Hand-over note after the visit to the upper-limb clinic

They need a powered partial hand prosthesis: five motorised digits, steered by muscle signals from what is left of the palm, with the supply worn at the wrist. Their wearers have lost the digits but kept the wrist. We sell through clinics, which fit and service the hand. We expect 300 sets a year.

The trial wearer needs a right hand. The stump is 50 by 33 mm just above the wrist, 62 mm broad 35 mm higher up, and ends about 10 mm beyond that.

What they ask:
- Any digit lifts 1 kg at its tip for a few seconds. The grip stays if the power fails.
- A finger bears a 20 kg bag, 15 mm from the knuckle axis. The socket takes a 112 N pull.
- A free digit closes within 1.5 s.
- The longest finger is at most 95 mm from knuckle axis to tip. The hand is at most 85 mm wide without the thumb.
- The thumb can be set to face the fingers or to lie beside them.
- The wrist can bend 70°.
- Everything weighs at most 600 g.
- The wrist unit is at most 22 mm thick, for a shirt cuff. It fits forearms 190 to 240 mm round, drawn tight with 30 N.
- The wearer puts the hand on and changes batteries one-handed, without tools.
- A clinic swaps one digit in ten minutes with hand tools.
- The index finger works a touch screen.
- Skin contact is to ISO 10993.

Parts should cost no more than 4,000 euros a set.

Our shop mills, turns, laser-cuts, bends, welds, prints and moulds small plastic and rubber parts. Regional suppliers cast, forge, stamp, sinter, extrude, cut gears, wind springs and make circuit boards.

The designer's answer:

**What 1 kg at a fingertip asks of a knuckle**

The index tip lies 84 mm from its knuckle and 35.5 mm from its middle joint. If both joints close together, the knuckle motor lifts the load through both. With the finger straight, the middle joint turns about 1.35 times as fast as the knuckle, so the torque is 9.81 N × (84 + 1.35 × 35.5) mm = 1.29 N m. The bag gives 196 N × 15 mm = 2.94 N m, but only at rest. So the motor is sized by the first load and the teeth by the second.

**Where five motors can go**

The stump fills the socket. Motors on the back of the hand would need tendons across every knuckle, and a digit could then not be swapped alone. I put each motor in its own first phalanx.

A 10 mm gearmotor allows hoods 16.7 mm wide, and the four fingers span 70 mm at the knuckles. A 16 mm motor adds 6 mm to each finger and makes 94 mm, which is too wide. Worm stage and motor fill 54.4 mm, from the housing's tail to 2 mm below the middle joint. Phalanxes of 48 and 44 mm take motors of 38.5 and 34.5 mm. The little finger has the same housing and motor as the ring finger: a phalanx of 40.5 mm would hold only a 31 mm motor, which gives 1.09 N m where the straight finger needs 1.14.

**Holding without current**

A bevel stage wastes less power but runs backwards when the current stops. It would need a brake, and the phalanx is full. A single-start worm on part of a 25-tooth wheel has a lead angle of atan(0.7/8.4) = 4.8° and locks itself. With the 64:1 gearhead the ratio is 1600.

- Torque: 3.3 mN m/A × 1.3 A × 1600 × 0.73 × 0.30 = 1.50 N m. The last two factors are assumed efficiencies. The gearhead itself then gives 3.3 × 1.3 × 64 × 0.73 = 200 mN m; its maker must confirm that it bears this briefly. The controller allows 1.3 A only to a finger that lifts alone, because five motors could then draw 6.5 A, too much for the pack contacts. Otherwise it holds each motor to 1.15 A, which gives 1.33 N m.
- Speed: 7.4 V turns the motor at about 21,400 rpm, which is 80°/s at the knuckle. I count on 78.
- Heat: the long motor's winding sheds about 0.7 W, so 0.46 A and 0.53 N m are the steady limit. A lift is short, and then the worm holds.

The bag puts 2.94 N m / 8.75 mm = 336 N on a tooth. At its root that is 336 / (3.5 × 0.7 × 0.42) = 326 MPa, against about 450 MPa yield for hard-drawn phosphor bronze. The worm is hardened 420 stainless. It runs in two bronze bushes, which keep thrust off the gearhead. Four M2 screws hold the wheel on its base; the front pair takes up to about 290 N each under the bag.

The wheel is hobbed straight. A throated wheel would share the load better from new, but it needs special cutting, and the cost aim rules that out for 1,500 wheels a year.

**Bending the fingertip without a second motor**

In the longest finger the first motor ends 46 mm from the knuckle. A second one with its worm stage takes at least 47 mm more, and with a soft cap on top the finger would pass 95 mm. So a tendon bends the tip. It winds on an off-centre drum beside the wheel's teeth, passes in front of the motor and runs over a pin in the tip to a clamp. A spring straightens the tip again.

With 1 kg at the tip the cord carries 9.81 × 35.5 / 3.8 = 92 N. Two screws press a wavy shoe on its ends. The screws are reached from outside, so a clinic can tighten a stretched cord.

**A thumb set by the other hand**

A sixth motor would cost mass and money for a movement made only between grips. The thumb turns 95° on a barrel against friction. Its tip is 74 mm from that axis, so 1 kg asks 0.73 N m. Disc springs press two linings with 630 N: 2 × 0.3 × 630 N × 2.9 mm = 1.1 N m. The carrier is 420 stainless, because its single eye bears the thumb's whole moment.

**A stump broader than its wrist end**

A closed shell that fits the wrist end would not let the broad part through. The socket's flanks are therefore open up to 37 mm above the rim, and the silicone liner unzips on the little finger's side. Two screws fasten the liner for good, and the wearer works only the zip. Each takes 56 N of the pull. The nut's perforated base spreads this over 84 mm² of silicone, which gives about 0.7 MPa in shear.

Every stump differs, so the socket is printed in PETG with no mould to pay for. A milled aluminium frame on its roof carries the fingers.

**Supply at the wrist, current in the fingers**

Two 6.5 mm pouch cells stacked in one pod would make it 24.9 mm thick, over the limit. One cell in each of two pods gives 18.4 mm, from strap rail to latch. In series they give 7.4 V. The windings of five stalled motors take about 26 W, or 3.5 A. Motors that still turn at their current limits draw more, up to 5.8 A together, and the pack contacts bear 6 A.

The harness crosses the wrist about 26 mm behind its axis, so 70° asks 26 × 1.22 = 32 mm more length. It winds through a rubber bellows with 38 mm of slack.

Two bought electrodes in the back of the socket pick up the muscle signals for the controller at the wrist.

At each knuckle there is about 1.7 mm between the fork and the hood. A wire there would bend through 90° at every grip and tire. Sprung ball pins run on gilt tracks instead.

**What 300 sets a year allow**

Base, wheel, worm, end cap and hood are the same in all five digits, so 1,500 of each are made. Metal parts are mostly milled or turned, and flat ones laser-cut. The 7075 aluminium keeps the digits light. Hoods, pods and tips are moulded, with draft. Buckle, clasp, rails and anchor are printed, because at 300 to 600 a year their shapes would not repay moulds.

**Building it and taking it apart**

The gearmotor enters its housing from the head and is screwed fast from the tail. Worm and end cap follow. The phalanx is meshed with its wheel, pinned and strung; then come tip, contact tracks and hood. The finished digit drops on a keyed tongue, plugs itself in and is held by one M2 screw. The harness is drawn through before the controller board goes down.

**Check against the brief**

The model doesn't yet have the overload release called for below.

- 1 kg at the tips: by calculation all five digits reach it, if the gearhead bears its torque. The thumb does so at 1.15 A. A finger that lifts alone has 1.50 N m, against 1.29 for the index and middle fingers, 1.25 for the ring finger and 9.81 N × (76 + 1.35 × 32) mm = 1.17 N m for the little finger. At 1.15 A the ring finger would have only 6% to spare, and the index and middle fingers 3%, which the return spring and friction in the cord may use up. All to be tested, also with nearly empty packs.
- Grip without power: to be tested, also under shaking.
- 20 kg bag: at rest, teeth and wheel screws hold by calculation; to be proof-tested. Daily carrying isn't in that sum: the fatigue life of the notched tooth root must be worked out before release.
- 112 N pull: to be tested on the stump.
- Closing: met at 7.4 V, 90 / 78 = 1.15 s; with nearly empty packs to be tested.
- Finger length: met, about 87 mm. Width: met, 76 mm.
- Thumb: range met, 95°; its hold is to be tested.
- Wrist: the harness has slack enough. The bellows must stretch as well as unfold, so comfort at 70° is to be tested.
- Mass: about 500 g estimated; to be weighed.
- Wrist unit thickness: met, 18.4 mm. Forearm range and 30 N: to be tested.
- One-handed use: zip, magnetic clasp and snap-in packs are meant for it; to be tested with wearers.
- Digit swap: one screw and no loose wire; to be timed.
- Touch screen: the index has a conductive cap; to be tested.
- Steering: both electrodes lie on the back of the stump; whether they read the palm's muscles clearly enough is to be tested.
- Trial wearer: it is a right hand. The liner's room is about 52 by 34 mm at the rim and 61 mm broad 35 mm higher; the fit is to be tried.
- ISO 10993: to be tested.
- Cost: not costed; all parts must be priced before release. The shared digit parts, straight-hobbed wheel, hand-set thumb and printed pieces serve it.

Weak spots I accept: new wheel teeth touch at a point and must bed in by about 0.1 mm, which gives 0.1 / 8.75 × 84 = 1 mm of slop at the fingertip. The wheel is therefore a service part. About 85 N on the back of an open finger's middle joint yields a wheel tooth. That is a miss in safety, and I don't accept it, because a wearer who leans on the hand may fall, and the bent tooth may later drop a load: before the hand is released, each digit's wheel, the thumb's included, needs an overload release that lets the digit fold onto its stop first, but stays firm the other way, where the bag pulls. Its place at the knuckle has to be worked out, and it may cost length. A folding finger doesn't hold the wearer up either, so the instructions forbid leaning on open fingers. A closed finger rests on its stop, and there the wheel's screws bear about 250 N. Joints and housings are not sealed, so the hand is not for wet work.

design.py (build123d, millimetres) builds the pieces and their assembly, and ends with product, the parts list, where each made piece names the folder of its shop programs. Part 1 of 4:

FILE: design.py
"""Myoelectric partial hand: five powered digits on a socket, a ribbed link, and a wristband with two cells."""

import math
from functools import cache

from build123d import *


ADD, CUT, KEEP = Mode.ADD, Mode.SUBTRACT, Mode.INTERSECT

# ---- Knuckle. Its frame: origin on the knuckle pin, x along it, y toward the back of the hand, z toward the fingertip.
LEAN = 20  # of an open digit on its base
FINGER_RANGE, THUMB_RANGE, SWIVEL_RANGE = 90, 75, 95
TIP_RATIO = 1.09  # middle joint to knuckle
MODULE, TEETH, SHIFT, PRESSURE, BACKLASH = 0.7, 25, 0.5, 20, 0.02
WORM_D, WORM_CREST, GROOVE_TIP = 8.4, 3.3, 0.5  # pitch diameter, half the length of its thread, width of its groove's floor
LEAD = math.pi * MODULE
HELIX = math.degrees(math.atan(MODULE / WORM_D))  # 4.8 degrees: the worm locks itself
WHEEL_R = MODULE * (TEETH / 2 + SHIFT + 1)
AXIS_Y = MODULE * (TEETH / 2 + SHIFT) + WORM_D / 2  # knuckle pin to motor axis
WHEEL_W, DRUM_W, DRUM_FRONT, DRUM_NECK = 3.5, 5.4, -1.9, 4
GUARD_W, GUARD_R = 4, 7.8  # the wheel is thicker inside its teeth, which keeps the tendon off them
TENDON_X = (GUARD_W + DRUM_W) / 4  # a strand lies on each shoulder of the drum
DRUM_AT, DRUM_R = (-1.2, 1), 5.6  # off centre: it winds slowly while the tendon's arm in the tip is short
TENDON_D, ANCHOR, ANCHOR_D, ANCHOR_MOUTH = 0.6, (5.3, -1.1), 1.2, 2  # the tendon and its eye
PIN_D, PIN_L, PIN_PLAY = 2.5, 12, 0.03
SLIP, TIGHT = 0.02, 0.02  # a joint's pin goes in dry: it slips through the near wall and is pressed into the far one
BOND = 0.02  # play of a seat that is filled with retaining compound
BASE_W, BASE_NARROW = 16, 13.8
FRONT, BASE_BACK, BASE_TOP, BASE_BOTTOM = -3.6, 16.5, -4.3, -9.7
DECK, DECK_FROM = -6.3, 8.8  # the base is lower under the worm
REST, REST_TO, NOSE_STOP = -5.4, 10.6, -3.4  # stops: the open digit's tail lies on the rest, the closed one's nose on the wheel's foot
LEDGE, LEDGE_FROM, LEDGE_TO = -6.8, 2.4, 11.4  # where the hood's cheeks lie on the base
FOOT_TOP, FOOT_BACK, LIP_TOP, LIP_BACK = -2.5, 6.2, -3.5, 1.4
HEEL_TOP = -3.9  # a rib across the base, which the wheel's foot is set against
WHEEL_SCREWS, WHEEL_HOLE, WHEEL_SINK = [(x, y) for y in (-0.6, 3.9) for x in (-4.75, 4.75)], 2.4, 3.9  # M2 in two rows: they bear 250 N on the back of the middle joint
CROSS_Z, CROSS_HEAD = -7, 2  # cross screw and the depth of its head
TONGUE_W, TONGUE_FROM, TONGUE_TO, TONGUE_TOP, TONGUE_R = 4.8, 1.6, 7.5, -4.6, 1.3
KEY_X, KEY_BACK, KEY_TOP = 5.6, -2, -7.5  # lug that keys a base on its mount
PLUG_AT, PLUG_D, PLUG_L, JACK_L = (-4.8, 10.2), 3, 2.8, 2.7  # digit connector
PLUG_FLANGE, PLUG_FLANGE_T, PLUG_PIN = 3.7, 0.5, (1.4, 1.8)
HOOD_SCREW_Z = -8
MOUNT_T = 1.6
MOUNT_SCREWS = [(-5.3, 1.1), (5.3, 1.1), (0, 12.5)]
MOUNT_NOTCHES, NOTCH_D = (-3, 3.5), 1.2
LEAD_IN = 0.3  # chamfer on tongues, pockets and fitted bores
HOOD_W, HOOD_WALL, HOOD_DRAFT = 16.7, 1.2, 0.6
HOOD_CENTRE, HOOD_R, HOOD_CROWN = (1, 2.2), 22.3, 9.6  # arc of the back, and its radius across
HOOD_TOP, HOOD_RIM, HOOD_BLEND = 11.7, 14.7, 1.5
CONTACT_R, CONTACT_D, CONTACT_FROM, CONTACT_BALL = 6.4, 2, 2.8, 1.4  # rolling contacts
TRACK_X, TRACK_W, TRACK_T, TRACK_FROM, TRACK_TO = 5.65, 1.6, 0.2, LEAN - 10, LEAN + FINGER_RANGE  # their gilt tracks
CARD_X, CARD_T, CARD_RING, CARD_LEG = TRACK_X + TRACK_T, 0.8, (2.8, 7.9), (5.9, 9.6)  # each is soldered on a small board that stands on the base
CARD_SCREW, CARD_SCREW_L, CARD_HOLE, CARD_EYE, CARD_EYE_D = (7.5, -5.2), 2.5, 1.7, (8.2, -2.2), 0.6  # eye: takes the lead

# ---- First phalanx. Its frame: the knuckle's, turned by LEAN.
LONG, RING = 48, 44  # knuckle pin to middle joint, along the motor; the little finger shares the ring's
TAIL, CAP_THREAD, FINE = -8.4, 11, 0.5  # end cap M11 x 0.5
THRUST_Z, JOURNAL_D, JOURNAL_END, JOURNAL_PLAY, END_PLAY = 3.5, 3.5, 5.8, 0.03, 0.02  # the worm's own bearings
SLEEVE_D, SLEEVE_L = 5, 2.5  # their bronze bushes
SLEEVE_SEAT, BULKHEAD, SEAT = THRUST_Z + END_PLAY + SLEEVE_L, 4.4, 7.5
MOTOR_D, BORE_D, GEARHEAD_L, MOTOR_BELOW = 10, 10.3, 15, 2  # below: from the motor's end to the middle joint
NOSE_D, NOSE_L, NOSE_PLAY, FACE_SCREW_X, FACE_SCREW = 4, 1.2, 0.02, 3.8, (1.4, 5)  # gearhead's pilot and its two face screws
SHAFT_D, SHAFT_FLAT, SHAFT_PLAY, SHAFT_END, CARRIER_D = 2, 0.8, 0.04, 0, 7  # flat: from the axis
OUTLET = (3, -4)  # the motor's two insulated leads leave the rim of its end cap
CAP_NOSE, CAP_TOP, CAP_FLANGE, CAP_HEX = 7.8, -3.9, -6.3, 2.5
GROOVE_D, GROOVE_Y = 9.525, 11.45  # way for tendon and leads in front of the motor, 3/8 inch
GUIDE_AT, GUIDE_D, GUIDE_ROOT, GUIDE_R = (6.75, 11), 2.5, 1.7, 0.5  # polished pin whose two round grooves hold the strands apart
WAY_AT, WAY_D, WAY_W, WAY_DEPTH = (8.6, 8.9), 1.2, 1.8, 0.8  # the leads cross each lug and lie in its outer face, clear of the wheel
LUG_W, BARREL_R, BARREL_W = 10.8, 2.3, 13.2
SLOT_W, SLOT_FLOOR, SLOT_END, SLOT_R = 5.5, 9.2, 11.1, 1.3
JOINT_Y, HEAD_W, HEAD_FROM, HEAD_R, SHOULDER = 11, 11.8, -6.5, 4.5, 1  # middle joint; heights count from its axis
PIVOT_D, PIVOT_PLAY, PIVOT_HEAD, PIVOT_HEAD_T, PIVOT_SCREW = 2.5, 0.12, 3.4, 0.4, 3  # a headed pin right through, and a screw in its end
ROLLER_AT, ROLLER_D, ROLLER_L, ROLLER_BORE, ROLLER_FLANGE = (-4.7, -7.2), 2, 5, 1.15, (2.4, 0.6)
WINDOW_W, WINDOW_FLOOR, SPRING_SLOT = 7, 10, 3.6
SMALL_PIN, SMALL_HOLE, SHORT_PIN, LONG_PIN = 1, 1.05, 10, 11.5
SPRING_FOOT, SPRING_HEAD = (2.5, 3.6), (2, 20)  # pins in the housing and in the tip
SPRING_D, SPRING_WIRE = 2.8, 0.35
TENDON_PIN, DOWEL, DOWEL_HOLE = (-2.9, 4.7), (1.59, 14.3), 1.65  # dowel 1/16 x 9/16 inch
NOTCH_R, NOTCH_ANGLE = 1.65, 128  # room for the tendon pin when the tip is closed
THUMB_TUBE, THUMB_WAY_D, THUMB_WAY_Y, THUMB_SLOT = 46, 1.8, 6.9, 3.4  # way for the leads

# ---- Fingertip. Its frame: origin on the middle joint. Rows: z, x from, x to, y from, y to, fullness in front, fullness behind.
TIP_W, CHEEK_R, CHEEK_GAP, TIP_ROOM = 14.8, 4.7, 12, 6.1
TIP_ROWS = [(-5.5, -7.3, 7.3, -6.4, 9, 6, 3), (1, -7.4, 7.4, -6.4, 9, 6, 3), (4.5, -7.4, 7.4, -6, 8.6, 6, 3), (7.5, -6.7, 6.7, -5.2, 7.8, 4.5, 2.8),
            (10.5, -5.9, 5.9, -4.9, 7.1, 3.2, 2.6),
            (14, -5.7, 5.7, -4.8, 6.6, 2.8, 2.4), (22, -5.5, 5.5, -4.8, 6.1, 2.3, 2.1), (30, -5.4, 5.4, -5, 5.6, 2, 2)]
SEAM, BEND = (0.5, 25.6), 20  # where the cap begins, and the fixed last joint
POCKET = [(1.5, 4.3, -3.2, 5.85), (23, 3.3, -2.6, 3.4)]  # z, half width, front, back
CLAMP_FACES, CLAMP_Z, CLAMP_EDGE = (-2.6, 0.4), (9.3, 20.6), 0.4  # block that grips the tendon's ends
CLAMP_X, CLAMP_Y, CLAMP_BORE = -0.4, -1.3, 1.4  # the tendon's way through it
JAW_L, JAW_FLOOR, JAW_R, ANVIL_X = 8, -0.2, 0.6, -1.1  # its pocket, one wall of which is the anvil
WAVES, WAVE_L, WAVE_H, NIP = 3, 2.2, 0.4, 0.45  # anvil and shoe are wavy; nip: their gap on the squeezed cord
SHOE_BACK, SHOE_LIFT, SHOE_PLAY, SHOE_R = 0.35, 0.3, 0.1, 0.45  # lift: how far it backs off to let the cord slide
CLAMP_SCREWS, CLAMP_HOLE, CLAMP_PAD, CLAMP_PAD_D = (12.3, 17.6), 3.2, 5.8, 5  # the screws' heads stand in plain holes, and seat on nothing
PEG, PEG_Y, PEG_L, PEG_HOLE = (5.6, 3.6), 0.9, 3, (1.6, 7.5)  # hole: for the wire of a conductive cap
CAP_D, CAP_LONG, CAP_SHORT, FACET, CAP_FLARE = 9.7, 10.4, 7, 28, (10.3, 1.5)
THUMB_ROWS = [(3, -8, 8, 5.6, 21.8, 2.2, 2.2), (30, -8, 8, 5.7, 21.7, 2.2, 2.2), (46, -7.7, 7.7, 5.8, 21.5, 2.2, 2.2), (49.5, -7.6, 7.6, 5.8, 21.2, 2.2, 2.2),
              (52, -7.4, 7.4, 5.8, 19.3, 2.2, 2.2),
              (55, -7, 7, 5.8, 17.3, 2.3, 2.2), (58, -6.5, 6.5, 5.9, 15.9, 2.4, 2.2), (60, -6, 6, 6.2, 14.9, 2.4, 2.2), (62, -5, 5, 8.5, 13.8, 2.4, 2.2),
              (63.6, -3.2, 3.2, 10.8, 12.7, 2.4, 2.2)]
THUMB_LUG = 14.7

# ---- Socket, in the product's frame. Digits: x, z of the knuckle pin, splay, turn, length of the first phalanx.
KNUCKLE_Y = -7.4
FINGERS = {"index": (26.3, 226.2, 1, 3.5, LONG), "middle": (7.6, 229.8, 1, 0, LONG), "ring": (-9.6, 225.7, 0.5, 0, RING), "little": (-27.3, 220.8, -1, 0, RING)}
PAD = BASE_BOTTOM - MOUNT_T  # a mount's underside, from its knuckle pin
RIM = 147.4
SOCKET_ROWS = [(RIM, -28.9, 31.1, -22, 21, 2.4, 2.5, 8), (153, -28.3, 30.8, -22.2, 20.6, 2.4, 2.5, 9), (160, -28.5, 31.7, -22.4, 20.2, 2.5, 2.5, 10),
               (167, -29.7, 33.2, -22.2, 19.7, 2.6, 2.6, 10),
               (174, -31.5, 35, -21.2, 19.2, 2.8, 2.7, 9), (181, -33.8, 36.4, -19.2, 18.6, 3.2, 2.8, 6), (188, -35.8, 37.5, -17.4, 18.1, 3.6, 3, 3),
               (195, -37.2, 38, -16.3, 17.6, 4, 3.2, 1),
               (202, -37.4, 38.2, -15.7, 17.1, 4.3, 3.5, 0), (208, -37, 37.6, -15.2, 16.6, 4.6, 3.8, 0), (212, -36.6, 36.4, -14.8, 16.2, 4.8, 4, 0),
               (214.5, -36.3, 34.4, -14.5, 16, 4.8, 4, 0), (220, -35.5, 29, -14, 15.4, 4.8, 4, 0)]
SOCKET_WALL, GROOVE_WALL, THENAR_EXTRA, ROOF = 3.2, 1.5, 1.4, 3
BRIM_WALL, BRIM_TO = 2.2, 168  # the wall thins toward the wrist
OPEN_X, OPEN_FROM, OPEN_TOP, OPEN_R = 19.5, -9, 184, 11  # both flanks are open behind the palm, so that the hand's breadth passes the wrist
LINER_WALL, LINER_TOP = 1.5, 200.5
ZIP_W, ZIP_TOP, SLIDER = 4, 180, (1.6, 6, 7)  # the liner opens along the little finger's side
BIND_AT, BIND_ANGLE, BIND_SEAT = (22, 13.4, 190), 12, 2.6  # two screws fasten the liner in the socket for good: a nut's seat, its slant, the wall's thickness there
BIND_HEAD, BIND_HEAD_T = 8, 1
NUT_D, NUT_L, NUT_BASE, NUT_BASE_T, NUT_HOLES = 5, 3, 13, 0.6, (6, 9, 2.5)  # the nuts are moulded into the liner; holes: count, circle, size
NUT_PAD = (22, 15, 4)  # the liner is thicker round each nut, and covers it toward the skin: across at its foot and on top, height
STEPS = (-17.9, -0.6, 16.2)  # x of the steps between the fingers
STEP_ABOVE_PAD = {"index": -0.9, "middle": 0, "ring": 0.8, "little": 0}
FRAME_X, FRAME_Y, FRAME_T, FRAME_R, FRAME_LAP, FRAME_FILLET = (-34.4, 33.8), (-9.8, 8), 3.5, 2, 3, 1.25
FRAME_SCREWS, FRAME_SCREW_Y = {"index": 26, "middle": 7.8, "ring": -7.5, "little": -26}, -1  # x under each finger
WIRE_HOLE, BUSH_BORE, BUSH_L = 3.4, 2.2, 2.3
ELECTRODE, ELECTRODE_X, ELECTRODE_Z, ELECTRODE_SEAT = (9, 3.2, 16), 11, 177.5, 15.9
INSERT_D, INSERT_L, SMALL_INSERT_D, SMALL_INSERT_L = 3.5, 4, 2.6, 3

# ---- Thumb swivel. Its frame: origin on the swivel's axis, level with the thumb's knuckle pin.
SWIVEL = (17.6, -32.7, 171.9)
CARRIER_IN, CARRIER_OUT, CARRIER_TOP = 2.5, 5.5, -1.6
EYE_TOP, EYE_BOTTOM, EYE_R, EYE_NOTCH = -11.8, -14.8, 5.4, 3.5
AXLE_D, SHANK_D, AXLE_PLAY, AXLE_FLAT, SHANK_TAP, SHANK_DRILL = 5.5, 4, 0.04, 2.45, 7, 8.7
ARM_TOP, ARM_UNDER, ARM_R, ARM_EDGE = 5.8, -0.9, 5.2, 0.8
FRICTION_T, FRICTION_D = 0.6, 7.6  # a lining on each face of the lower arm
LOW_TOP, LOW_UNDER, LOW_R = EYE_BOTTOM - FRICTION_T, -18.3, 4.2
PLATE_FRONT, PLATE_BACK, PLATE_X, PLATE_FOOT = 8.7, 11.2, (-6.3, 14.5), -19.2
STOP_R, STOP_D, STOP_L = 4.9, 2, 6
KEYED_T, KEYED_D, SHANK_FLATS = 0.91, 8, 3.3  # washer that turns with the barrel, so that the discs rub on nothing
STACKS, NESTED, DISC_T, DISC_FREE, DISC_SEATED = 3, 3, 0.4, 0.6, 1.25  # stacks in series, each pressed 0.15 to 630 N
FLATS_TO, DISCS_FROM = LOW_UNDER - 0.1, LOW_UNDER - FRICTION_T - KEYED_T
SHANK_END = DISCS_FROM - STACKS * DISC_SEATED  # the screw's head seats here
BRACKET_SCREWS, BRACKET_WIRE = [(10.4, 1.6), (10.4, -9), (1.5, -5.6)], (-3.4, -PLUG_AT[1])
PEDESTAL_R, PEDESTAL_BORE = 5.4, 8.4

BAND_FRONT, BAND_BACK = 21, 31
BAND_Y = (BAND_FRONT + BAND_BACK) / 2
LINK_W, LINK_T, LINK_FROM, LINK_TO, COLLAR = 37.8, 10.4, 100, 140.4, 4.8
RIBS, RIB_FROM, RIB_PITCH, RIB_W, RIB_DEPTH = 6, 106.6, 4.55, (36, 37.6), 2.5
RIDGE_T, GROOVE_T, FOLD = 12.2, 5.4, 0.7  # the folds are deepest on the link's two faces; fold: half their width inside
SPIGOT_W, SPIGOT_T, SPIGOT_L, BARB = 32, 6.4, 4.2, 0.6
DUCT_W, DUCT_T, BELLOWS_WALL = 16, 3.8, 0.8  # the duct lets the wrist plug through
WRIST, WRIST_Y, WRIST_Z, EXIT_Z = (10.2, 3), 22.2, (153.5, 157, 161), (161, 167.5)  # connector between wristband and hand, and the window above it
MEANDER_R, MEANDER_FROM = 4.5, 102  # the harness winds from side to side in the bellows
TIE_LOOP, TIE_W, TIE_T, TIE_Z = (9.4, 1.4), 1.8, 0.8, (82.1, 146.4)  # strain relief at both ends of the link
ANCHOR_TOP, ANCHOR_SCREW = 169, (13.5, 156)
CENTRE_W, DRAFT, PILOT = 36.6, 1, 1.25  # pilot: for the thread-forming screws
PLATE_W, PLATE_FROM, PLATE_TO, PLATE_T = 35.2, 1.3, 84.4, 1.21
BOSS_D, BOSS_H, BOSS_Z = 25, 1, 39
BIG_SCREWS, SMALL_SCREWS = [(-14, 76.4), (14, 76.4)], [(-14, 70), (14, 70), (0, 4.3)]
PANEL_W, PANEL_FROM, PANEL_TO, SCALLOP_R, PLATE_LINE, LINE_W, LINE_DEPTH = 31, 4.8, 70.8, 2.8, 73.2, 0.2, 0.3  # seams in the centre plate
BOARD_Y, BOARD_T, BOARD_W, BOARD_NECK, BOARD_Z = 22.6, 1, 26, 20.4, (7.5, 66.5, 80)
BOARD_SCREWS = [(-10, 10.5), (10, 10.5), (0, 63.5)]
ROOM_BACK, ROOM_TOP, SWITCH_Z, HARNESS_Z = 29.3, 83.4, 11, 70
CELL_PADS_X, CELL_PADS_Z, CELL_PADS_PITCH = 11, 63, 2.6  # two solder holes for each pod's leads; the upper ones join the packs in series
SWITCH_PINS, SWITCH_HOLE, BOARD_HOLE = (-2.5, 0, 2.5), 0.9, 1.8
HEADER, HEADER_BACK, HARNESS_PLUG_END = (16, 5.35, 4), 1.9, 7  # Molex Pico-Clasp, 14 poles at 1 mm
WEB_Z, WEB_L, WEB_T, BEAD_W, BEAD_T, BEAD_X = 35.5, 61.4, 2.5, 1.5, 3.6, 14.9
LEAD_Z, LEAD_W, LEAD_DEPTH = 28.8, 2, 1.3  # ways for the cell leads, from the web's middle
LEAD_LEVEL = WEB_Z + LEAD_Z
# A pod's frame: origin at the foot of its inner face, x away from the hinge, y outward.
POD_AT, POD_ANGLE = (32.5, 6.75), 48
POD_W, POD_H, POD_T, POD_FOOT, POD_EDGE, POD_ARCH, POD_BLEND = 35.4, 73, 6, 9, 0.6, 1.5, 1.5
TONGUE_HALF, TONGUE_Y = 10, (7, 8.2)  # of the cover
COVER_SIDE, COVER_CROWN, COVER_TOP = 10.5, 12.2, 72
POD_PLATE_X, POD_PLATE_Z, POD_PLATE_T, POD_PLATE_Y = (-15.5, 16.3), (2.3, 66.4), 0.76, 0.6
POD_SEAM, SEAM_GAP = 9.8, 0.2  # between the black plate and the bright one over the pod's foot
POD_FLOOR, BAY_W, BAY_Z, BEAD_IN = 2.2, 26, (11.15, 66.9), -14
# A pack is a cover with a tray welded on and the cell between them. It is swapped whole, and charged in a separate dock
TRAY_W, TRAY_Z, TRAY_WALL, TRAY_FLOOR, PACK_PLAY, CELL_ROOF = 25.7, (11.3, 63.9), 1.05, 0.95, 0.1, 10.55
CELL, CELL_BOARD = (23, 6.5, 50), 2  # 652348 and its protection board; it has 0.25 of room all round, and may swell by 12 %
CELL_FLOOR = POD_FLOOR + PACK_PLAY + TRAY_FLOOR
PADS_W, PAD_PITCH = 10, 3.2  # plus, thermistor and minus on the pack's top end
BLOCK_W, BLOCK_Z, BLOCK_Y, POST_Y = 25.4, (64.8, 65.9, 66.8), 4.2, 5.5  # the pod's contact block: a bar with a post at each end
PACK_STOP, PACK_STOP_W = TRAY_Z[1] + 0.1, 3  # its nose stops the pack before the leaves are overbent
LEAF_Y, LEAF_W, LEAF_T, LEAF_ROOT, LEAF_NECK = 3.9, 2.4, 0.25, (11.7, 65.1), (5.2, 64.4)  # a leaf runs from each post to its pad
SPOON_W, SPOON_L, SPOON_H, LEAF_PRESS, LEAF_TAG = 3.2, 2, 1, 0.6, 12.2  # its ramped tip, and the x of its solder tag
POD_SCREW, RAIL_SCREWS, RAIL_SEAT = (13.9, 4.6), (12, 61), 3.8
LATCH_Z, LATCH_W, LATCH_T, LATCH_SWING, TAB_W, TAB_FROM, TAB_TOP, TAB_Y = 69.5, 5, 2.2, 1.1, 13.5, 67, 77, 9.4
TAB_NECK, TAB_FLARE = 10.5, 2.5  # the tab narrows from its root in a hollow sweep
PRONG_T, PRONG_TIP, PRONG_FILLET, PRONG_BARB = 1.3, 0.9, 0.6, 0.6  # a prong tapers from its filleted root
RAIL_AT, RAIL_R, RAIL_Z, RAIL_PIN = (14.5, -3.4), 2, (7, 66), (1.5, 45)
RAIL_PIN_Z = RAIL_SCREWS[1] - 1 - RAIL_PIN[1]  # the upper screw shuts the pin in
STRAP_Z, STRAP_W, STRAP_T, STRAP_ANGLE, STRAP_FROM, STRAP_STRAIGHT, STRAP_IN = 36.7, 30, 1.5, 52, 19.5, 30, -1.2
TURN_X, TURN_R, TAIL_INSET = 13, 1.5, 5  # the strap turns back through the buckle's floor, and its tail lies inside the bow
BUCKLE_L, BUCKLE_H, BUCKLE_PIN, CAM_R, LEVER_REST, LEVER_RANGE = 28, 34.6, (24.6, 2), 1.8, 1, 100
LEVER_PIN, LEVER_END, LEVER_TOP, BUCKLE_FLOOR, CAM_BITE, TOOTH = (1.2, 34), 7, 3, -3.6, 0.65, 0.5
CATCH_AT, CATCH_FROM, CATCH_ROOT, CATCH_SLIT, NUB_D, NUB_H = (11.5, 1.9), 10, 21, 0.6, 1.7, 0.65  # a sprung finger in each cheek clicks into the lever
CLASP_X, CLASP_Y, CLASP_SPLIT, CLASP_TONGUE = (3, 27), (-3, 2.8), -0.6, 16.5
CLASP_PANEL, CLASP_RIM = 0.5, 1.4  # a raised, bevelled panel on its face
HOOK_X, HOOK_H, HOOK_ANGLE = 14, 1.8, 15  # undercut: the strap's pull draws the clasp onto it
MAGNET, MAGNET_AT = (4, 1.5), (8.5, 9)


# ---- Features

def block(x0, x1, y0, y1, z0, z1, mode=ADD):
    with Locations(((x0 + x1) / 2, (y0 + y1) / 2, (z0 + z1) / 2)):
        Box(abs(x1 - x0), abs(y1 - y0), abs(z1 - z0), mode=mode)


def rod(d, start, end, mode=ADD, end_d=None):
    """A cylinder, or a cone that ends at end_d."""
    way = Vector(end) - Vector(start)
    with Locations(Plane(Vector(start) + way / 2, z_dir=way).location):
        Cylinder(d / 2, way.length, mode=mode) if end_d is None else Cone(d / 2, end_d / 2, way.length, mode=mode)


def cross_hole(d, y, z, half=10):
    rod(d, (-half, y, z), (half, y, z), CUT)


def countersunk(d, head, at, way, depth):
    """A clearance hole with a 90 degree seat."""
    rod(d, at, Vector(at) + Vector(way) * depth, CUT)
    rod(head, at, Vector(at) + Vector(way) * (head - d + 0.2) / 2, CUT, d - 0.2)


def lead_in(d, at, way):
    rod(d + 2 * LEAD_IN, at, Vector(at) + Vector(way) * (LEAD_IN + 0.1), CUT, d - 0.2)


def outline(plane, points):
    """A polygon; a point's third number rounds that corner."""
    with BuildSketch(plane) as sketch:
        with BuildLine():
            Polyline(*[p[:2] for p in points], close=True)
        make_face()
        for x, y, r in (p for p in points if len(p) == 3):
            fillet(sketch.vertices().sort_by_distance((x, y, 0))[0], r)
    return sketch.sketch


def panel(plane, x0, x1, y0, y1, r, r1=None):
    """A rectangle with round corners: r at y0, r1 at y1."""
    r1 = r if r1 is None else r1
    return outline(plane, [(x, y, k) if k else (x, y) for x, y, k in ((x0, y0, r), (x1, y0, r), (x1, y1, r1), (x0, y1, r1))])


def drafted(sketch, depth, mode=ADD):
    """A moulded pad or pocket, which narrows as it runs toward +y (a negative depth: toward -y)."""
    extrude(sketch, abs(depth), dir=(0, math.copysign(1, depth), 0), taper=DRAFT, mode=mode)


def level(z):
    return Plane.XY.offset(z)


def facing(y):
    """The x-z plane at y; it looks toward the palm side."""
    return Plane.XZ.offset(-y)


def polar(r, angle):
    return r * math.cos(math.radians(angle)), r * math.sin(math.radians(angle))


def section(z, x0, x1, y0, y1, n_front, n_back, crest=None):
    """A rounded outline at z. Fullness 2 is an ellipse, 6 nearly square; crest is the x at which the front stands out most."""
    points, middle = [], (x0 + x1) / 2
    for k in range(32):
        c, s = polar(1, (k + 0.5) * 360 / 32)
        n = n_back if s > 0 else n_front
        r = (abs(c) ** n + abs(s) ** n) ** (-1 / n)
        skew = (crest - middle) * (1 - (r * c) ** 2) * s * s if s < 0 and crest is not None else 0
        points.append((middle + r * c * (x1 - x0) / 2 + skew, (y0 + y1) / 2 + r * s * (y1 - y0) / 2, z))
    return Wire([Edge.make_spline(points, periodic=True, parameters=list(range(33)))])


def row_at(rows, z):
    """The row at z, on curves that pass through the given rows and never overshoot them."""
    steps = [b[0] - a[0] for a, b in zip(rows, rows[1:])]
    rates = [[(v - u) / h for u, v in zip(a, b)] for a, b, h in zip(rows, rows[1:], steps)]
    slopes = [rates[0], *([2 * p * q / (p + q) if p * q > 0 else 0 for p, q in zip(a, b)] for a, b in zip(rates, rates[1:])), rates[-1]]
    k = max([0] + [i for i in range(len(steps)) if rows[i][0] <= z])
    h, t = steps[k], (z - rows[k][0]) / steps[k]
    return [(1 + 2 * t) * (1 - t) ** 2 * a + t * (1 - t) ** 2 * h * p + t * t * (3 - 2 * t) * b + t * t * (t - 1) * h * q
            for a, b, p, q in zip(rows[k], rows[k + 1], slopes[k], slopes[k + 1])]


def skin(rows, count=16):
    """A smooth solid through rows, lofted at even steps."""
    first, last = rows[0][0], rows[-1][0]
    return Solid.make_loft([section(*row_at(rows, first + (last - first) * k / (count - 1))) for k in range(count)])


def turned(points):
    """A solid of revolution about z from (radius, z) points."""
    revolve(outline(Plane.XZ, points), Axis.Z)


# ---- Knuckle pieces

def tongue_outline(z, play=0):
    return panel(level(z), -TONGUE_W / 2 - play, TONGUE_W / 2 + play, TONGUE_FROM, TONGUE_TO + play, TONGUE_R)


@cache
def tongue():
    """The tapped block that a knuckle base is clamped to."""
    with BuildPart() as lug:
        extrude(tongue_outline(BASE_BOTTOM), TONGUE_TOP - BASE_BOTTOM, dir=(0, 0, 1))
        chamfer(lug.faces().sort_by(Axis.Z)[-1].edges(), LEAD_IN)
        rod(2, (0, TONGUE_FROM, CROSS_Z), (0, TONGUE_TO, CROSS_Z), CUT)  # M2
    return lug.part


def plug_seat(at, way, depth):
    """For either half of a digit's connector; its flange takes the push of plugging in."""
    rod(PLUG_D + 0.1, at, Vector(at) + Vector(way) * depth, CUT)
    rod(PLUG_FLANGE + 0.1, at, Vector(at) + Vector(way) * PLUG_FLANGE_T, CUT)


def base_plan(z):
    right = [(BASE_W / 2, FRONT), (BASE_W / 2, LEDGE_TO), (BASE_NARROW / 2, LEDGE_TO + 1.1, 1.6), (BASE_NARROW / 2, BASE_BACK, 3.2)]
    return outline(level(z), right + [(-x, *rest) for x, *rest in reversed(right)])


def make_knuckle_base():
    half, narrow = BASE_W / 2, BASE_NARROW / 2
    with BuildPart() as base:
        extrude(base_plan(BASE_BOTTOM), HEEL_TOP - BASE_BOTTOM, dir=(0, 0, 1))
        block(-half, half, FRONT, FOOT_BACK + SLIP, BASE_TOP, HEEL_TOP, CUT)
        block(-half, half, DECK_FROM, BASE_BACK, REST, HEEL_TOP, CUT)
        block(-half, half, REST_TO, BASE_BACK, DECK, HEEL_TOP, CUT)
        for s in (-1, 1):  # ledges for the hood's cheeks; the track boards stand on them too
            extrude(outline(level(LEDGE), [(s * narrow, BASE_BACK), (s * narrow, LEDGE_FROM - 1), (s * half, LEDGE_FROM - 2.1), (s * half, BASE_BACK)]), 5, dir=(0, 0, 1), mode=CUT)
            extrude(panel(level(LEDGE), *sorted((s * CARD_X, s * (half + 2))), CARD_LEG[0] - 1.3, LEDGE_TO + 1.3, 1.25), 5, dir=(0, 0, 1), mode=CUT)
            for d, depth in ((1.6, CARD_SCREW_L - CARD_T + 0.6), (1.25, CARD_SCREW_L - CARD_T + 1.2)):  # M1.6
                rod(d, (s * CARD_X, *CARD_SCREW), (s * (CARD_X - depth), *CARD_SCREW), CUT)
        extrude(tongue_outline(BASE_BOTTOM, 0.05), 6, dir=(0, 0, 1), mode=CUT)
        chamfer(base.faces().sort_by(Axis.Z)[0].inner_wires()[0].edges(), LEAD_IN)
        rod(2.2, (0, FRONT, CROSS_Z), (0, TONGUE_FROM + 0.5, CROSS_Z), CUT)
        rod(4, (0, FRONT, CROSS_Z), (0, FRONT + CROSS_HEAD, CROSS_Z), CUT)
        extrude(panel(level(BASE_BOTTOM), KEY_X - 0.2, half + 2, FRONT - 2, KEY_BACK + 0.2, 1.3), KEY_TOP + 0.2 - BASE_BOTTOM, dir=(0, 0, 1), mode=CUT)
        extrude(outline(facing(FRONT), [(-half, BASE_BOTTOM), (-half + 1.6, BASE_BOTTOM), (-half, BASE_BOTTOM + 1.2)]), 3, dir=(0, 1, 0), mode=CUT)  # notch to lever the digit off
        for x, y in WHEEL_SCREWS:
            rod(2, (x, y, BASE_TOP), (x, y, BASE_BOTTOM), CUT)  # M2
        plug_seat((*PLUG_AT, BASE_BOTTOM), (0, 0, 1), HEEL_TOP - BASE_BOTTOM)
        rod(1.6, (0, BASE_BACK, HOOD_SCREW_Z), (0, BASE_BACK - 3.6, HOOD_SCREW_Z), CUT)  # M1.6
        rod(1.25, (0, BASE_BACK, HOOD_SCREW_Z), (0, BASE_BACK - 4.8, HOOD_SCREW_Z), CUT)
    return base.part


def tooth_gaps():
    """The involute gaps of the worm wheel, on the face at -x."""
    pitch, alpha = MODULE * TEETH / 2, math.radians(PRESSURE)
    base, root = pitch * math.cos(alpha), WHEEL_R - 2.25 * MODULE
    involute = lambda a: math.tan(a) - a
    gap = (LEAD / 2 - 2 * SHIFT * MODULE * math.tan(alpha) + BACKLASH) / (2 * pitch)
    half = lambda r: math.degrees(gap - involute(alpha) + involute(math.acos(min(base / r, 1))))
    radii = [root + 0.2 + (WHEEL_R - root) * k / 4 for k in range(5)]
    with BuildSketch(Plane.YZ.offset(-WHEEL_W / 2)) as gaps:
        for k in range(-3, 7):
            mid = LEAN + (k + 0.5) * 360 / TEETH - wheel_twist() / 2
            with BuildLine():
                flanks = [Spline(*[polar(r, mid + s * half(r)) for r in radii]) for s in (-1, 1)]
                Line(flanks[0] @ 1, flanks[1] @ 1)
                ThreePointArc(flanks[0] @ 0, polar(root, mid), flanks[1] @ 0)
            make_face()
    return gaps.sketch.faces()


def wheel_twist():
    return math.degrees(WHEEL_W * math.tan(math.radians(HELIX)) / (MODULE * TEETH / 2))


def make_worm_wheel(teeth=True):  # hard-drawn CuSn8; hobbed without a throat, then run in on its worm and greased
    with BuildPart() as wheel:
        rod(2 * WHEEL_R, (-WHEEL_W / 2, 0, 0), (WHEEL_W / 2, 0, 0))
        rod(2 * GUARD_R, (-GUARD_W / 2, 0, 0), (GUARD_W / 2, 0, 0))
        extrude(outline(Plane.YZ, [(FRONT, BASE_TOP), (FOOT_BACK, BASE_TOP), (FOOT_BACK, FOOT_TOP, 1.25), (11, FOOT_TOP), (11, 11), (FRONT, 11)]), 5, both=True, mode=KEEP)
        for gap in tooth_gaps() if teeth else ():
            add(Solid.extrude_linear_with_rotation(gap, (0, 0, 0), (WHEEL_W, 0, 0), wheel_twist()), mode=CUT)
        with BuildSketch(Plane.YZ):  # drum that the tendon winds on
            with Locations(DRUM_AT):
                Circle(DRUM_R)
            Polygon((DRUM_FRONT, BASE_TOP), (WHEEL_R, BASE_TOP), (WHEEL_R, WHEEL_R), (DRUM_FRONT, WHEEL_R), align=None, mode=KEEP)
        extrude(amount=DRUM_W / 2, both=True)
        root = [(FRONT, BASE_TOP), (FOOT_BACK, BASE_TOP), (FOOT_BACK, FOOT_TOP), (DRUM_NECK, FOOT_TOP, 1.25), (DRUM_NECK, 0), (DRUM_FRONT, 0), (DRUM_FRONT, FOOT_TOP, 1.25),
                (FRONT, FOOT_TOP)]
        extrude(outline(Plane.YZ, root), DRUM_W / 2, both=True)
        block(-BASE_NARROW / 2, BASE_NARROW / 2, FRONT, FOOT_BACK, BASE_TOP, FOOT_TOP)
        block(-BASE_W / 2, BASE_W / 2, FRONT, LIP_BACK, BASE_TOP, LIP_TOP)
        cross_hole(PIN_D + PIN_PLAY, 0, 0)
        cross_hole(ANCHOR_D, *ANCHOR)
        for s in (-1, 1):  # no edge for the tendon to fray on
            rod(ANCHOR_MOUTH, (s * GUARD_W / 2, *ANCHOR), (s * (GUARD_W / 2 - 0.3 * (ANCHOR_MOUTH - 1)), *ANCHOR), CUT, 1)
        for x, y in WHEEL_SCREWS:
            countersunk(WHEEL_HOLE, WHEEL_SINK, (x, y, FOOT_TOP), (0, 0, -1), 2)
    return wheel.part


def make_digit_mount():
    half, under = BASE_W / 2, BASE_BOTTOM - MOUNT_T
    with BuildPart() as mount:
        extrude(base_plan(under), MOUNT_T, dir=(0, 0, 1))
        add(tongue())
        extrude(outline(level(BASE_BOTTOM), [(KEY_X, FRONT), (half, FRONT), (half, KEY_BACK), (KEY_X, KEY_BACK, 1.2)]), KEY_TOP - BASE_BOTTOM, dir=(0, 0, 1))
        for x in MOUNT_NOTCHES:
            rod(NOTCH_D, (x, FRONT + 0.3, BASE_BOTTOM), (x, FRONT + 0.3, under), CUT)
        for x, y in MOUNT_SCREWS:
            countersunk(2.2, 4.6, (x, y, BASE_BOTTOM), (0, 0, -1), MOUNT_T)
        plug_seat((*PLUG_AT, BASE_BOTTOM), (0, 0, -1), MOUNT_T)
    return mount.part


def cheek_x(y):
    """The hood's half width; it narrows toward the back, for draft."""
    return HOOD_W / 2 - (y - FRONT) * math.tan(math.radians(HOOD_DRAFT))


@cache
def hood_body(wall):
    """The hood as a solid, or with wall the room in it."""
    past, skirt = FRONT - 2 * wall, BASE_BACK + HOOD_WALL - wall
    reach = math.sqrt(HOOD_CROWN ** 2 - 9 ** 2)
    centre_y, centre_z = HOOD_CENTRE
    with BuildPart() as body:
        with BuildSketch(level(centre_z)):
            with Locations((0, centre_y + HOOD_R - HOOD_CROWN)):
                Circle(HOOD_CROWN - wall)
            Polygon((-10, centre_y), (10, centre_y), (10, centre_y + HOOD_R - HOOD_CROWN + reach), (-10, centre_y + HOOD_R - HOOD_CROWN + reach), align=None)
        revolve(axis=Axis((0, centre_y, centre_z), (1, 0, 0)))
        cheeks = [(s * (cheek_x(y) - wall), y) for s, y in ((-1, past), (1, past), (1, 25), (-1, 25))]
        extrude(outline(level(-9), cheeks), 26, dir=(0, 0, 1), mode=KEEP)
        if not wall:
            fillet(body.edges().filter_by(GeomType.BSPLINE).filter_by(lambda e: abs((e @ 0.5).X) > 7), HOOD_BLEND)
        extrude(outline(Plane.YZ, [(past, DECK + wall - 0.5), (15, DECK + wall - 0.5), (25, DECK + wall + 0.6), (25, 20), (past, 20)]), 11, both=True, mode=KEEP)
        extrude(outline(level(BASE_BOTTOM - wall), [(-9, past), (9, past), (9, skirt - 3.3 + wall / 2), (5.7 - wall / 2, skirt, 3 - wall), (-5.7 + wall / 2, skirt, 3 - wall),
                                                    (-9, skirt - 3.3 + wall / 2)]), BASE_TOP + 0.3 - BASE_BOTTOM, dir=(0, 0, 1))
        extrude(outline(level(-12), cheeks), 32, dir=(0, 0, 1), mode=KEEP)
    return body.part


def hood_side():
    return outline(Plane.YZ, [(FRONT, LIP_TOP + 0.2), (LIP_BACK + 0.2, LIP_TOP + 0.2), (LEDGE_FROM + 0.6, LEDGE + 0.2), (LEDGE_TO + 1.3, LEDGE + 0.2),
                              (LEDGE_TO + 1.3, BASE_BOTTOM + 0.1), (25, BASE_BOTTOM + 0.1),
                              (25, HOOD_RIM), (17, HOOD_RIM), (14, HOOD_TOP, 3), (FRONT, HOOD_TOP, 4)])


def make_hood():
    with BuildPart() as hood:
        add(hood_body(0))
        add(hood_body(HOOD_WALL), mode=CUT)
        extrude(hood_side(), 10, both=True, mode=KEEP)
        rod(1.8, (0, BASE_BACK - 1, HOOD_SCREW_Z), (0, BASE_BACK + HOOD_WALL, HOOD_SCREW_Z), CUT)
    return hood.part


def card_outline():
    """An arch over the knuckle's barrel, and a leg that passes behind the wheel's foot."""
    (inner, outer), (toe, heel), front, shin = CARD_RING, CARD_LEG, FRONT + 0.1, FOOT_BACK + 0.15
    top = (front, math.sqrt(outer ** 2 - front ** 2))
    with BuildSketch() as card:
        with BuildLine():
            Polyline(top, (front, inner + 0.6), polar(inner, 120))
            CenterArc((0, 0), inner, 0, 120)
            Polyline((inner, 0), (shin, FOOT_TOP + 0.3), (shin, BASE_TOP - 0.1), (toe, BASE_TOP - 0.6), (toe, LEDGE), (heel, LEDGE), (heel, -1.2), polar(outer, 30))
            ThreePointArc(polar(outer, 30), polar(outer, 70), top)
        make_face()
    return card.sketch


def make_track_board():
    """It has a land for the track on each face, so that one board serves both sides."""
    with BuildPart() as card:
        extrude(card_outline(), CARD_T, dir=(0, 0, 1))
        for d, at in ((CARD_HOLE, CARD_SCREW), (CARD_EYE_D, CARD_EYE)):
            rod(d, (*at, 0), (*at, CARD_T), CUT)
    return card.part


def make_contact_track():
    with BuildPart() as track:
        with BuildSketch():
            with BuildLine(mode=Mode.PRIVATE):
                arc = CenterArc((0, 0), CONTACT_R, TRACK_FROM, TRACK_TO - TRACK_FROM)
            SlotArc(arc, TRACK_W)
        extrude(amount=TRACK_T)
    return track.part


def beside_fork(side, x, thickness):
    """The place of a flat piece whose inner face is at x."""
    return Plane.YZ.offset(side * (x + thickness / 2) - thickness / 2).location


# ---- First phalanx and its drive

def tube_rows(length):
    """z, width, front, back, corner radius in front, corner radius behind."""
    tail = (13, AXIS_Y - 6.5, AXIS_Y + 6.5, 6.3, 6.3)
    if length == THUMB_TUBE:
        return [(TAIL, *tail), (-BARREL_R, *tail), (9, 12.8, AXIS_Y - 6.4, AXIS_Y + 6.4, 6.3, 6.3), (length, 12.1, AXIS_Y - 6.05, AXIS_Y + 6.05, 5.95, 5.95)]
    head = (13.8, 5.2, 20, 3, 6.4)
    return [(TAIL, *tail), (-BARREL_R, *tail), (13, 12.7, 5.8, 19.8, 6.2, 6.2), (length - 14.5, 13.5, 5.4, 20, 6.2, 6.4), (length - 9, *head), (length + 6, *head)]


def lug_outline(thumb):
    front = [(0.9, 10.6), (1.4, THUMB_LUG, 3), (10.5, THUMB_LUG)] if thumb else [(3.7, 11.9, 1), (10.5, 14.6)]
    nose = Vector(NOSE_STOP, FOOT_TOP + 0.02).rotate(Axis.Z, -LEAN - (THUMB_RANGE if thumb else FINGER_RANGE))
    tangent = polar(BARREL_R, math.degrees(math.atan2(nose.Y, nose.X) + math.acos(BARREL_R / nose.length)))
    with BuildSketch(Plane.YZ) as lug:
        with BuildLine():
            Polyline(tangent, nose, *[p[:2] for p in front], (10.5, -BARREL_R), (0, -BARREL_R))
            ThreePointArc((0, -BARREL_R), polar(BARREL_R, 225), tangent)
        make_face()
        for y, z, r in (p for p in front if len(p) == 3):
            fillet(lug.vertices().sort_by_distance((y, z, 0))[0], r)
    return lug.sketch


def head_outline(length):
    """The housing from the side: its head clears the tendon pin and stops the open tip on a shoulder."""
    at = lambda y, z: (JOINT_Y + y, length + z)
    round_joint = lambda r, angle: at(*polar(r, 90 + angle))
    notch = Vector(round_joint(HEAD_R + NOTCH_R, NOTCH_ANGLE))
    with BuildSketch(Plane.YZ) as side:
        with BuildLine():
            Polyline((notch.X, notch.Y - NOTCH_R), (-3, notch.Y - NOTCH_R), (-3, TAIL), (21, TAIL), (21, length + SHOULDER), at(4.9, SHOULDER), at(3.6, 5.3),
                     round_joint(HEAD_R, 12))
            ThreePointArc(round_joint(HEAD_R, 12), round_joint(HEAD_R, 70), round_joint(HEAD_R, NOTCH_ANGLE))
            ThreePointArc(round_joint(HEAD_R, NOTCH_ANGLE), notch + Vector(polar(NOTCH_R, -30)), (notch.X, notch.Y - NOTCH_R))
        make_face()
        for corner, r in ((at(4.9, SHOULDER), 1.65), (at(3.6, 5.3), 1.5)):
            fillet(side.vertices().sort_by_distance((*corner, 0))[0], r)
    return side.sketch


def fork_slot(plane, over):
    return panel(plane, -SLOT_W / 2, SLOT_W / 2, TAIL - over, SLOT_END, 0, SLOT_R)


def lead_way(plane):
    """The channel in a lug's outer face, from the leads' cross hole to the contact pin."""
    with BuildSketch(plane) as way:
        with BuildLine(mode=Mode.PRIVATE):
            run = Line(WAY_AT, (CONTACT_R, 0))
        SlotArc(run, WAY_W)
    return way.sketch


def pin_seat(d, y, z, half, side):
    """For a pin that comes in from this side."""
    cross_hole(d - TIGHT, y, z)
    rod(d + SLIP, (0, y, z), (side * half, y, z), CUT)
    for s in (-1, 1):
        lead_in(d + SLIP, (s * half, y, z), (-s, 0, 0))


def drive_end(length):
    """Tube, fork and worm chamber, which all five digits share."""
    loft([panel(level(z), -w / 2, w / 2, front, back, r, r1) for z, w, front, back, r, r1 in tube_rows(length)], ruled=True)
    extrude(lug_outline(length == THUMB_TUBE), LUG_W / 2, both=True)
    rod(2 * BARREL_R - 0.2, (-BARREL_W / 2, 0, 0), (BARREL_W / 2, 0, 0))
    extrude(outline(Plane.YZ, [(19.1, TAIL), (20.1, TAIL), (20.1, TAIL + 1)]), 7, both=True, mode=CUT)  # clears the hood
    extrude(fork_slot(facing(SLOT_FLOOR), 1), 14, dir=(0, -1, 0), mode=CUT)
    for d, z0, z1 in ((CAP_THREAD, TAIL, CAP_FLANGE + 0.7), (CAP_THREAD - FINE, TAIL, BULKHEAD), (SLEEVE_D + BOND, BULKHEAD, SLEEVE_SEAT),
                      (NOSE_D + NOSE_PLAY, SLEEVE_SEAT, SEAT), (BORE_D, SEAT, length + 7)):
        rod(d, (0, AXIS_Y, z0), (0, AXIS_Y, z1), CUT)
    pin_seat(PIN_D, 0, 0, BARREL_W / 2, 1)
    cross_hole(CONTACT_D + 0.05, CONTACT_R, 0)
    cross_hole(WAY_D, *WAY_AT)
    for s in (-1, 1):
        rod(FACE_SCREW[0] + 0.1, (s * FACE_SCREW_X, AXIS_Y, BULKHEAD), (s * FACE_SCREW_X, AXIS_Y, SEAT), CUT)
        extrude(lead_way(Plane.YZ.offset(s * (LUG_W / 2 - WAY_DEPTH))), 2, dir=(s, 0, 0), mode=CUT)


def head_windows(plane, length):
    """Windows of the roller, the motor's end and the spring."""
    roller, spring = ROLLER_L / 2 + 0.15, SPRING_SLOT / 2
    right = [(roller, ROLLER_AT[1] - 2.3, 1.25), (roller, -6.2), (WINDOW_W / 2, -5.35, 1.25), (WINDOW_W / 2, -0.2, 1.25), (spring, -0.2), (spring, 8, 1.25)]
    return outline(plane, [(x, length + z, *r) for x, z, *r in right] + [(-x, length + z, *r) for x, z, *r in reversed(right)])


def thumb_slot(plane, over):
    return panel(plane, -THUMB_SLOT / 2, THUMB_SLOT / 2, THUMB_LUG + 0.2, THUMB_TUBE + over, THUMB_SLOT / 2 - 0.05, 0)

def make_finger_housing(length):
    roller_y, roller_z = JOINT_Y + ROLLER_AT[0], length + ROLLER_AT[1]
    with BuildPart() as housing:
        drive_end(length)
        extrude(head_outline(length), 8, both=True, mode=KEEP)
        for s in (-1, 1):  # the head lies between the tip's cheeks
            block(s * HEAD_W / 2, s * 8, 0, 22, length + HEAD_FROM, length + 7, CUT)
        rod(GROOVE_D, (0, GROOVE_Y, SEAT), (0, GROOVE_Y, length + 7), CUT)
        extrude(head_windows(facing(WINDOW_FLOOR), length), 6, dir=(0, -1, 0), mode=CUT)
        pin_seat(PIVOT_D, JOINT_Y, length, HEAD_W / 2, -1)
        cross_hole(GUIDE_D + BOND, *GUIDE_AT)
        cross_hole(SMALL_PIN, roller_y, roller_z)  # a coiled pin springs tight in it
        cross_hole(SMALL_HOLE, JOINT_Y + SPRING_FOOT[0], length + SPRING_FOOT[1])
    return housing.part


def make_long_housing():
    return make_finger_housing(LONG)


def make_ring_housing():
    return make_finger_housing(RING)


def make_thumb_housing():
    with BuildPart() as housing:
        drive_end(THUMB_TUBE)
        rod(THUMB_WAY_D, (0, THUMB_WAY_Y, SLOT_END), (0, THUMB_WAY_Y, THUMB_LUG + 1), CUT)
        extrude(thumb_slot(facing(SLOT_FLOOR), 1), 4, dir=(0, -1, 0), mode=CUT)
    return housing.part


def make_worm():
    tip, root, slope = WORM_D / 2 + MODULE, WORM_D / 2 - 1.25 * MODULE, math.tan(math.radians(PRESSURE))
    journal, collar, end, crest = (JOURNAL_D - JOURNAL_PLAY) / 2, SLEEVE_D / 2, JOURNAL_END, WORM_CREST
    with BuildPart() as worm:
        side = [(journal - 0.15, end), (journal, end - 0.15), (journal, THRUST_Z), (collar, THRUST_Z), (collar, crest), (tip - 0.6, crest), (tip, crest - 0.6)]
        turned([(0, end), *side, *[(r, -z) for r, z in reversed(side)], (0, -end)])
        floor = GROOVE_TIP / 2
        wide = floor + (tip + 0.1 - root) * slope
        groove = outline(Plane.YZ, [(-root, -floor), (-tip - 0.1, -wide), (-tip - 0.1, wide), (-root, floor)])
        path = Edge.make_helix(LEAD, LEAD, WORM_D / 2).rotate(Axis.Z, -90)
        turn = Solid.sweep(groove.face(), Wire([path]), is_frenet=True)
        for k in range(-2, 2):
            add(Pos(0, 0, k * LEAD) * turn, mode=CUT)
        with BuildSketch():  # D bore: the shaft gives it torque and bears none of its load
            Circle(SHAFT_D / 2 + SHAFT_PLAY)
            Polygon((-2, -2), (2, -2), (2, SHAFT_FLAT + SHAFT_PLAY), (-2, SHAFT_FLAT + SHAFT_PLAY), align=None, mode=KEEP)
        extrude(amount=end, both=True, mode=CUT)
        rod(SHAFT_D + 0.5, (0, 0, end), (0, 0, end - 0.3), CUT, SHAFT_D - 0.5)
    return worm.part


def make_worm_bush():
    bore, r = JOURNAL_D / 2, SLEEVE_D / 2
    with BuildPart() as bush:
        turned([(bore, 0), (r - 0.15, 0), (r, 0.15), (r, SLEEVE_L), (bore + 0.15, SLEEVE_L), (bore, SLEEVE_L - 0.15)])
    return bush.part


def make_end_cap():
    r, nose, top, seat, floor = CAP_THREAD / 2, CAP_NOSE / 2, CAP_TOP, (SLEEVE_D + BOND) / 2, -SLEEVE_SEAT
    with BuildPart() as cap:
        turned([(0, TAIL), (r, TAIL), (r, CAP_FLANGE - 0.3), (r - 0.3, CAP_FLANGE), (nose, CAP_FLANGE), (nose, top), (seat + 0.2, top), (seat, top - 0.2), (seat, floor),
                (2, floor), (2, floor - 0.3), (0, floor - 0.3)])
        with BuildSketch(level(TAIL)):
            RegularPolygon(CAP_HEX / 2, 6, major_radius=False)
        extrude(amount=floor - TAIL, mode=CUT)
    return cap.part


def make_gearmotor(length):
    end = length - MOTOR_BELOW
    with BuildPart() as motor:
        r, joint = MOTOR_D / 2, SEAT + GEARHEAD_L
        turned([(SHAFT_D / 2 + 0.02, SEAT - NOSE_L), (NOSE_D / 2 - 0.3, SEAT - NOSE_L), (NOSE_D / 2, SEAT - NOSE_L + 0.3), (NOSE_D / 2, SEAT), (r - 0.3, SEAT), (r, SEAT + 0.3),
                (r, joint - 0.2), (r - 0.2, joint), (r, joint + 0.2), (r, end - 0.3), (r - 0.3, end), (0, end),
                (0, SEAT + 4.55), (CARRIER_D / 2 + 0.05, SEAT + 4.55), (CARRIER_D / 2 + 0.05, SEAT + 2.95), (SHAFT_D / 2 + 0.02, SEAT + 2.95)])
        for s in (-1, 1):
            rod(FACE_SCREW[0], (s * FACE_SCREW_X, 0, SEAT), (s * FACE_SCREW_X, 0, SEAT + 2.6), CUT)
    return motor.part


def make_motor_shaft():
    with BuildPart() as shaft:
        rod(SHAFT_D, (0, 0, SHAFT_END), (0, 0, SEAT + 3))
        chamfer(shaft.edges().sort_by(Axis.Z)[0], LEAD_IN)
        rod(CARRIER_D, (0, 0, SEAT + 3), (0, 0, SEAT + 4.5))  # last planet carrier
        block(-1, 1, SHAFT_FLAT, 2, SHAFT_END, SEAT - NOSE_L, CUT)
    return shaft.part


def make_ring(bore, outside, width):
    with BuildPart() as ring:
        rod(outside, (0, 0, 0), (0, 0, width))
        rod(bore, (0, 0, 0), (0, 0, width), CUT)
    return ring.part


def make_pin(d, length):
    with BuildPart() as pin:
        rod(d, (0, 0, 0), (0, 0, length))
        chamfer(pin.edges().filter_by(GeomType.CIRCLE), d / 10)
    return pin.part


def make_guide_pin():
    with BuildPart() as pin:
        Cylinder(GUIDE_D / 2, LUG_W)
        chamfer(pin.edges().sort_by(Axis.Z)[-1], 0.2)
        with Locations((0, 0, -TENDON_X), (0, 0, TENDON_X)):
            Torus(GUIDE_ROOT / 2 + GUIDE_R, GUIDE_R, mode=CUT)
    return pin.part


def make_contact_pin():
    with BuildPart() as pin:
        rod(CONTACT_D, (0, 0, CONTACT_FROM), (0, 0, TRACK_X - 0.5))
        with Locations((0, 0, TRACK_X - CONTACT_BALL / 2)):
            Sphere(CONTACT_BALL / 2)
    return pin.part


def make_digit_plug():
    d, length = PLUG_PIN
    with BuildPart() as plug:
        turned([(0, PLUG_L), (PLUG_D / 2, PLUG_L), (PLUG_D / 2, PLUG_FLANGE_T), (PLUG_FLANGE / 2, PLUG_FLANGE_T), (PLUG_FLANGE / 2, 0), (d / 2, 0), (d / 2, LEAD_IN - length),
                (d / 2 - LEAD_IN, -length), (0, -length)])
    return plug.part


def make_digit_jack():
    r, depth = PLUG_PIN[0] / 2 + 0.15, PLUG_PIN[1] + 0.2  # its sprung contacts give the pin this room to float in
    with BuildPart() as jack:
        turned([(0, -JACK_L), (PLUG_D / 2, -JACK_L), (PLUG_D / 2, -PLUG_FLANGE_T), (PLUG_FLANGE / 2, -PLUG_FLANGE_T), (PLUG_FLANGE / 2, 0), (r + LEAD_IN, 0), (r, -LEAD_IN),
                (r, -depth), (0, -depth)])
    return jack.part


# ---- Fingertip and thumb shell

def seam_plane():
    return Plane(Pos(0, *SEAM) * Rot(BEND, 0, 0))


def on_peg(depth):
    """A point on the peg's axis, below its top."""
    return seam_plane().from_local_coords((0, PEG_Y, PEG_L - depth))


def peg(plane, grow=0, mode=ADD):
    """The oval peg that carries a cap."""
    with BuildSketch(plane.offset(-0.5)) as oval:
        with Locations((0, PEG_Y)):
            Ellipse(PEG[0] / 2 + grow, PEG[1] / 2 + grow)
    extrude(oval.sketch, PEG_L + 0.5 + grow, mode=mode)


@cache
def tip_body():
    with BuildPart() as body:
        add(skin(TIP_ROWS, 18))
        with BuildSketch(Plane.YZ):
            Circle(CHEEK_R)
            Polygon((-CHEEK_R, 0), (CHEEK_R, 0), (CHEEK_R, SHOULDER), (10, SHOULDER), (10, 31), (-7, 31), (-7, 11), (-CHEEK_R, 7.5), align=None)
        extrude(amount=9, both=True, mode=KEEP)
        seam = seam_plane()
        revolve(outline(Plane(seam.origin, seam.x_dir, -seam.y_dir), [(0, 0.07), (12, -0.13), (12, 9), (0, 9)]), Axis(seam.origin, seam.z_dir), mode=CUT)
        peg(seam)
        for z in CLAMP_SCREWS:
            rod(CLAMP_PAD_D + 0.2, (3, CLAMP_Y, z), (CLAMP_PAD, CLAMP_Y, z), ADD, CLAMP_PAD_D)
    return body.part


@cache
def tip_room():
    """What the mould's slide forms: the fork, the arch over the tendon pin and the spring's pocket."""
    half = lambda z: CHEEK_GAP / 2 + (TIP_ROOM - z) * 0.01
    with BuildPart() as room:
        with BuildSketch(Plane.YZ):
            Circle(TIP_ROOM)
            Polygon((-9, -8), (TIP_ROOM + 0.2, -8), (TIP_ROOM, 0), (0, TIP_ROOM), (0, 9), (-9, 9), align=None)
        extrude(amount=9, both=True)
        extrude(outline(facing(10), [(-half(-8), -8), (half(-8), -8), (half(6), 6, 1), (3.4, 8.2, 2), (-3.4, 8.2, 2), (-half(6), 6, 1)]), 20, dir=(0, -1, 0), mode=KEEP)
        loft([panel(level(z), -w, w, front, back, 0.5, 2.2) for z, w, front, back in POCKET])
    return room.part


def tip_holes():
    cross_hole(PIVOT_D + PIVOT_PLAY, 0, 0)
    cross_hole(DOWEL_HOLE, *TENDON_PIN)
    cross_hole(SMALL_HOLE, *SPRING_HEAD)
    for s in (-1, 1):
        rod(PIVOT_HEAD + 0.3, (s * (TIP_W / 2 - PIVOT_HEAD_T - 0.05), 0, 0), (s * 10, 0, 0), CUT)
    for z in CLAMP_SCREWS:
        rod(CLAMP_HOLE, (CLAMP_PAD + 1, CLAMP_Y, z), (pocket_x(z) - 0.5, CLAMP_Y, z), CUT)


def make_fingertip():
    with BuildPart() as tip:
        add(tip_body())
        add(tip_room(), mode=CUT)
        tip_holes()
        rod(PEG_HOLE[0], on_peg(0), on_peg(PEG_HOLE[1]), CUT)
    return tip.part


def make_tip_cap(length=CAP_LONG):
    with BuildPart() as cap:
        rod(CAP_D, (0, 0, 0), (0, 0, length + 4))
        rod(CAP_FLARE[0], (0, 0, 0), (0, 0, CAP_FLARE[1]), ADD, CAP_D)
        split(bisect_by=Plane(Pos(0, 0, length) * Rot(FACET, 0, 0)), keep=Keep.BOTTOM)
        fillet(cap.faces().sort_by(Axis.Z)[-1].edges(), 0.9)
        peg(Plane.XY, 0.03, CUT)
    return cap.part


def make_short_cap():
    return make_tip_cap(CAP_SHORT)


def make_pivot_pin():
    r, head, length = PIVOT_D / 2, PIVOT_HEAD / 2, TIP_W - PIVOT_HEAD_T
    with BuildPart() as pin:
        turned([(0, 0), (head - 0.15, 0), (head, -0.15), (head, -PIVOT_HEAD_T), (r, -PIVOT_HEAD_T), (r, 0.1 - length), (r - 0.1, -length), (0, -length)])
        rod(1.6, (0, 0, -length), (0, 0, PIVOT_SCREW + 0.7 - length), CUT)  # M1.6
        rod(1.25, (0, 0, -length), (0, 0, PIVOT_SCREW + 1.6 - length), CUT)
    return pin.part


def pocket_x(z):
    """Half the width of the tip's pocket."""
    (z0, w0, *_), (z1, w1, *_) = POCKET
    return w0 + (w1 - w0) * (z - z0) / (z1 - z0)


def jaw_outline(y, face, back, length, r):
    """The clamp's pocket or its shoe: wavy at x = face, flat at x = back."""
    middle = sum(CLAMP_SCREWS) / 2
    low, high = middle - length / 2, middle + length / 2
    wave = [(face - WAVE_H * (0, 0.5, 1, 0.5)[k % 4], middle + (k / 4 - WAVES / 2) * WAVE_L) for k in range(4 * WAVES + 1)]
    corners = [(face, high), (back, high), (back, low), (face, low)]
    with BuildSketch(facing(y)) as jaw:
        with BuildLine():
            Polyline(wave[-1], *corners, wave[0])
            for before, flank, after in zip(wave[::2], wave[1::2], wave[2::2]):
                TangentArc(before, flank, tangent=(0, 1))
                TangentArc(after, flank, tangent=(0, -1))
        make_face()
        fillet([jaw.vertices().sort_by_distance((*corner, 0))[0] for corner in corners], r)
    return jaw.sketch


def jaw_pocket():
    return jaw_outline(JAW_FLOOR, ANVIL_X, SHOE_BACK + SHOE_LIFT, JAW_L, JAW_R)
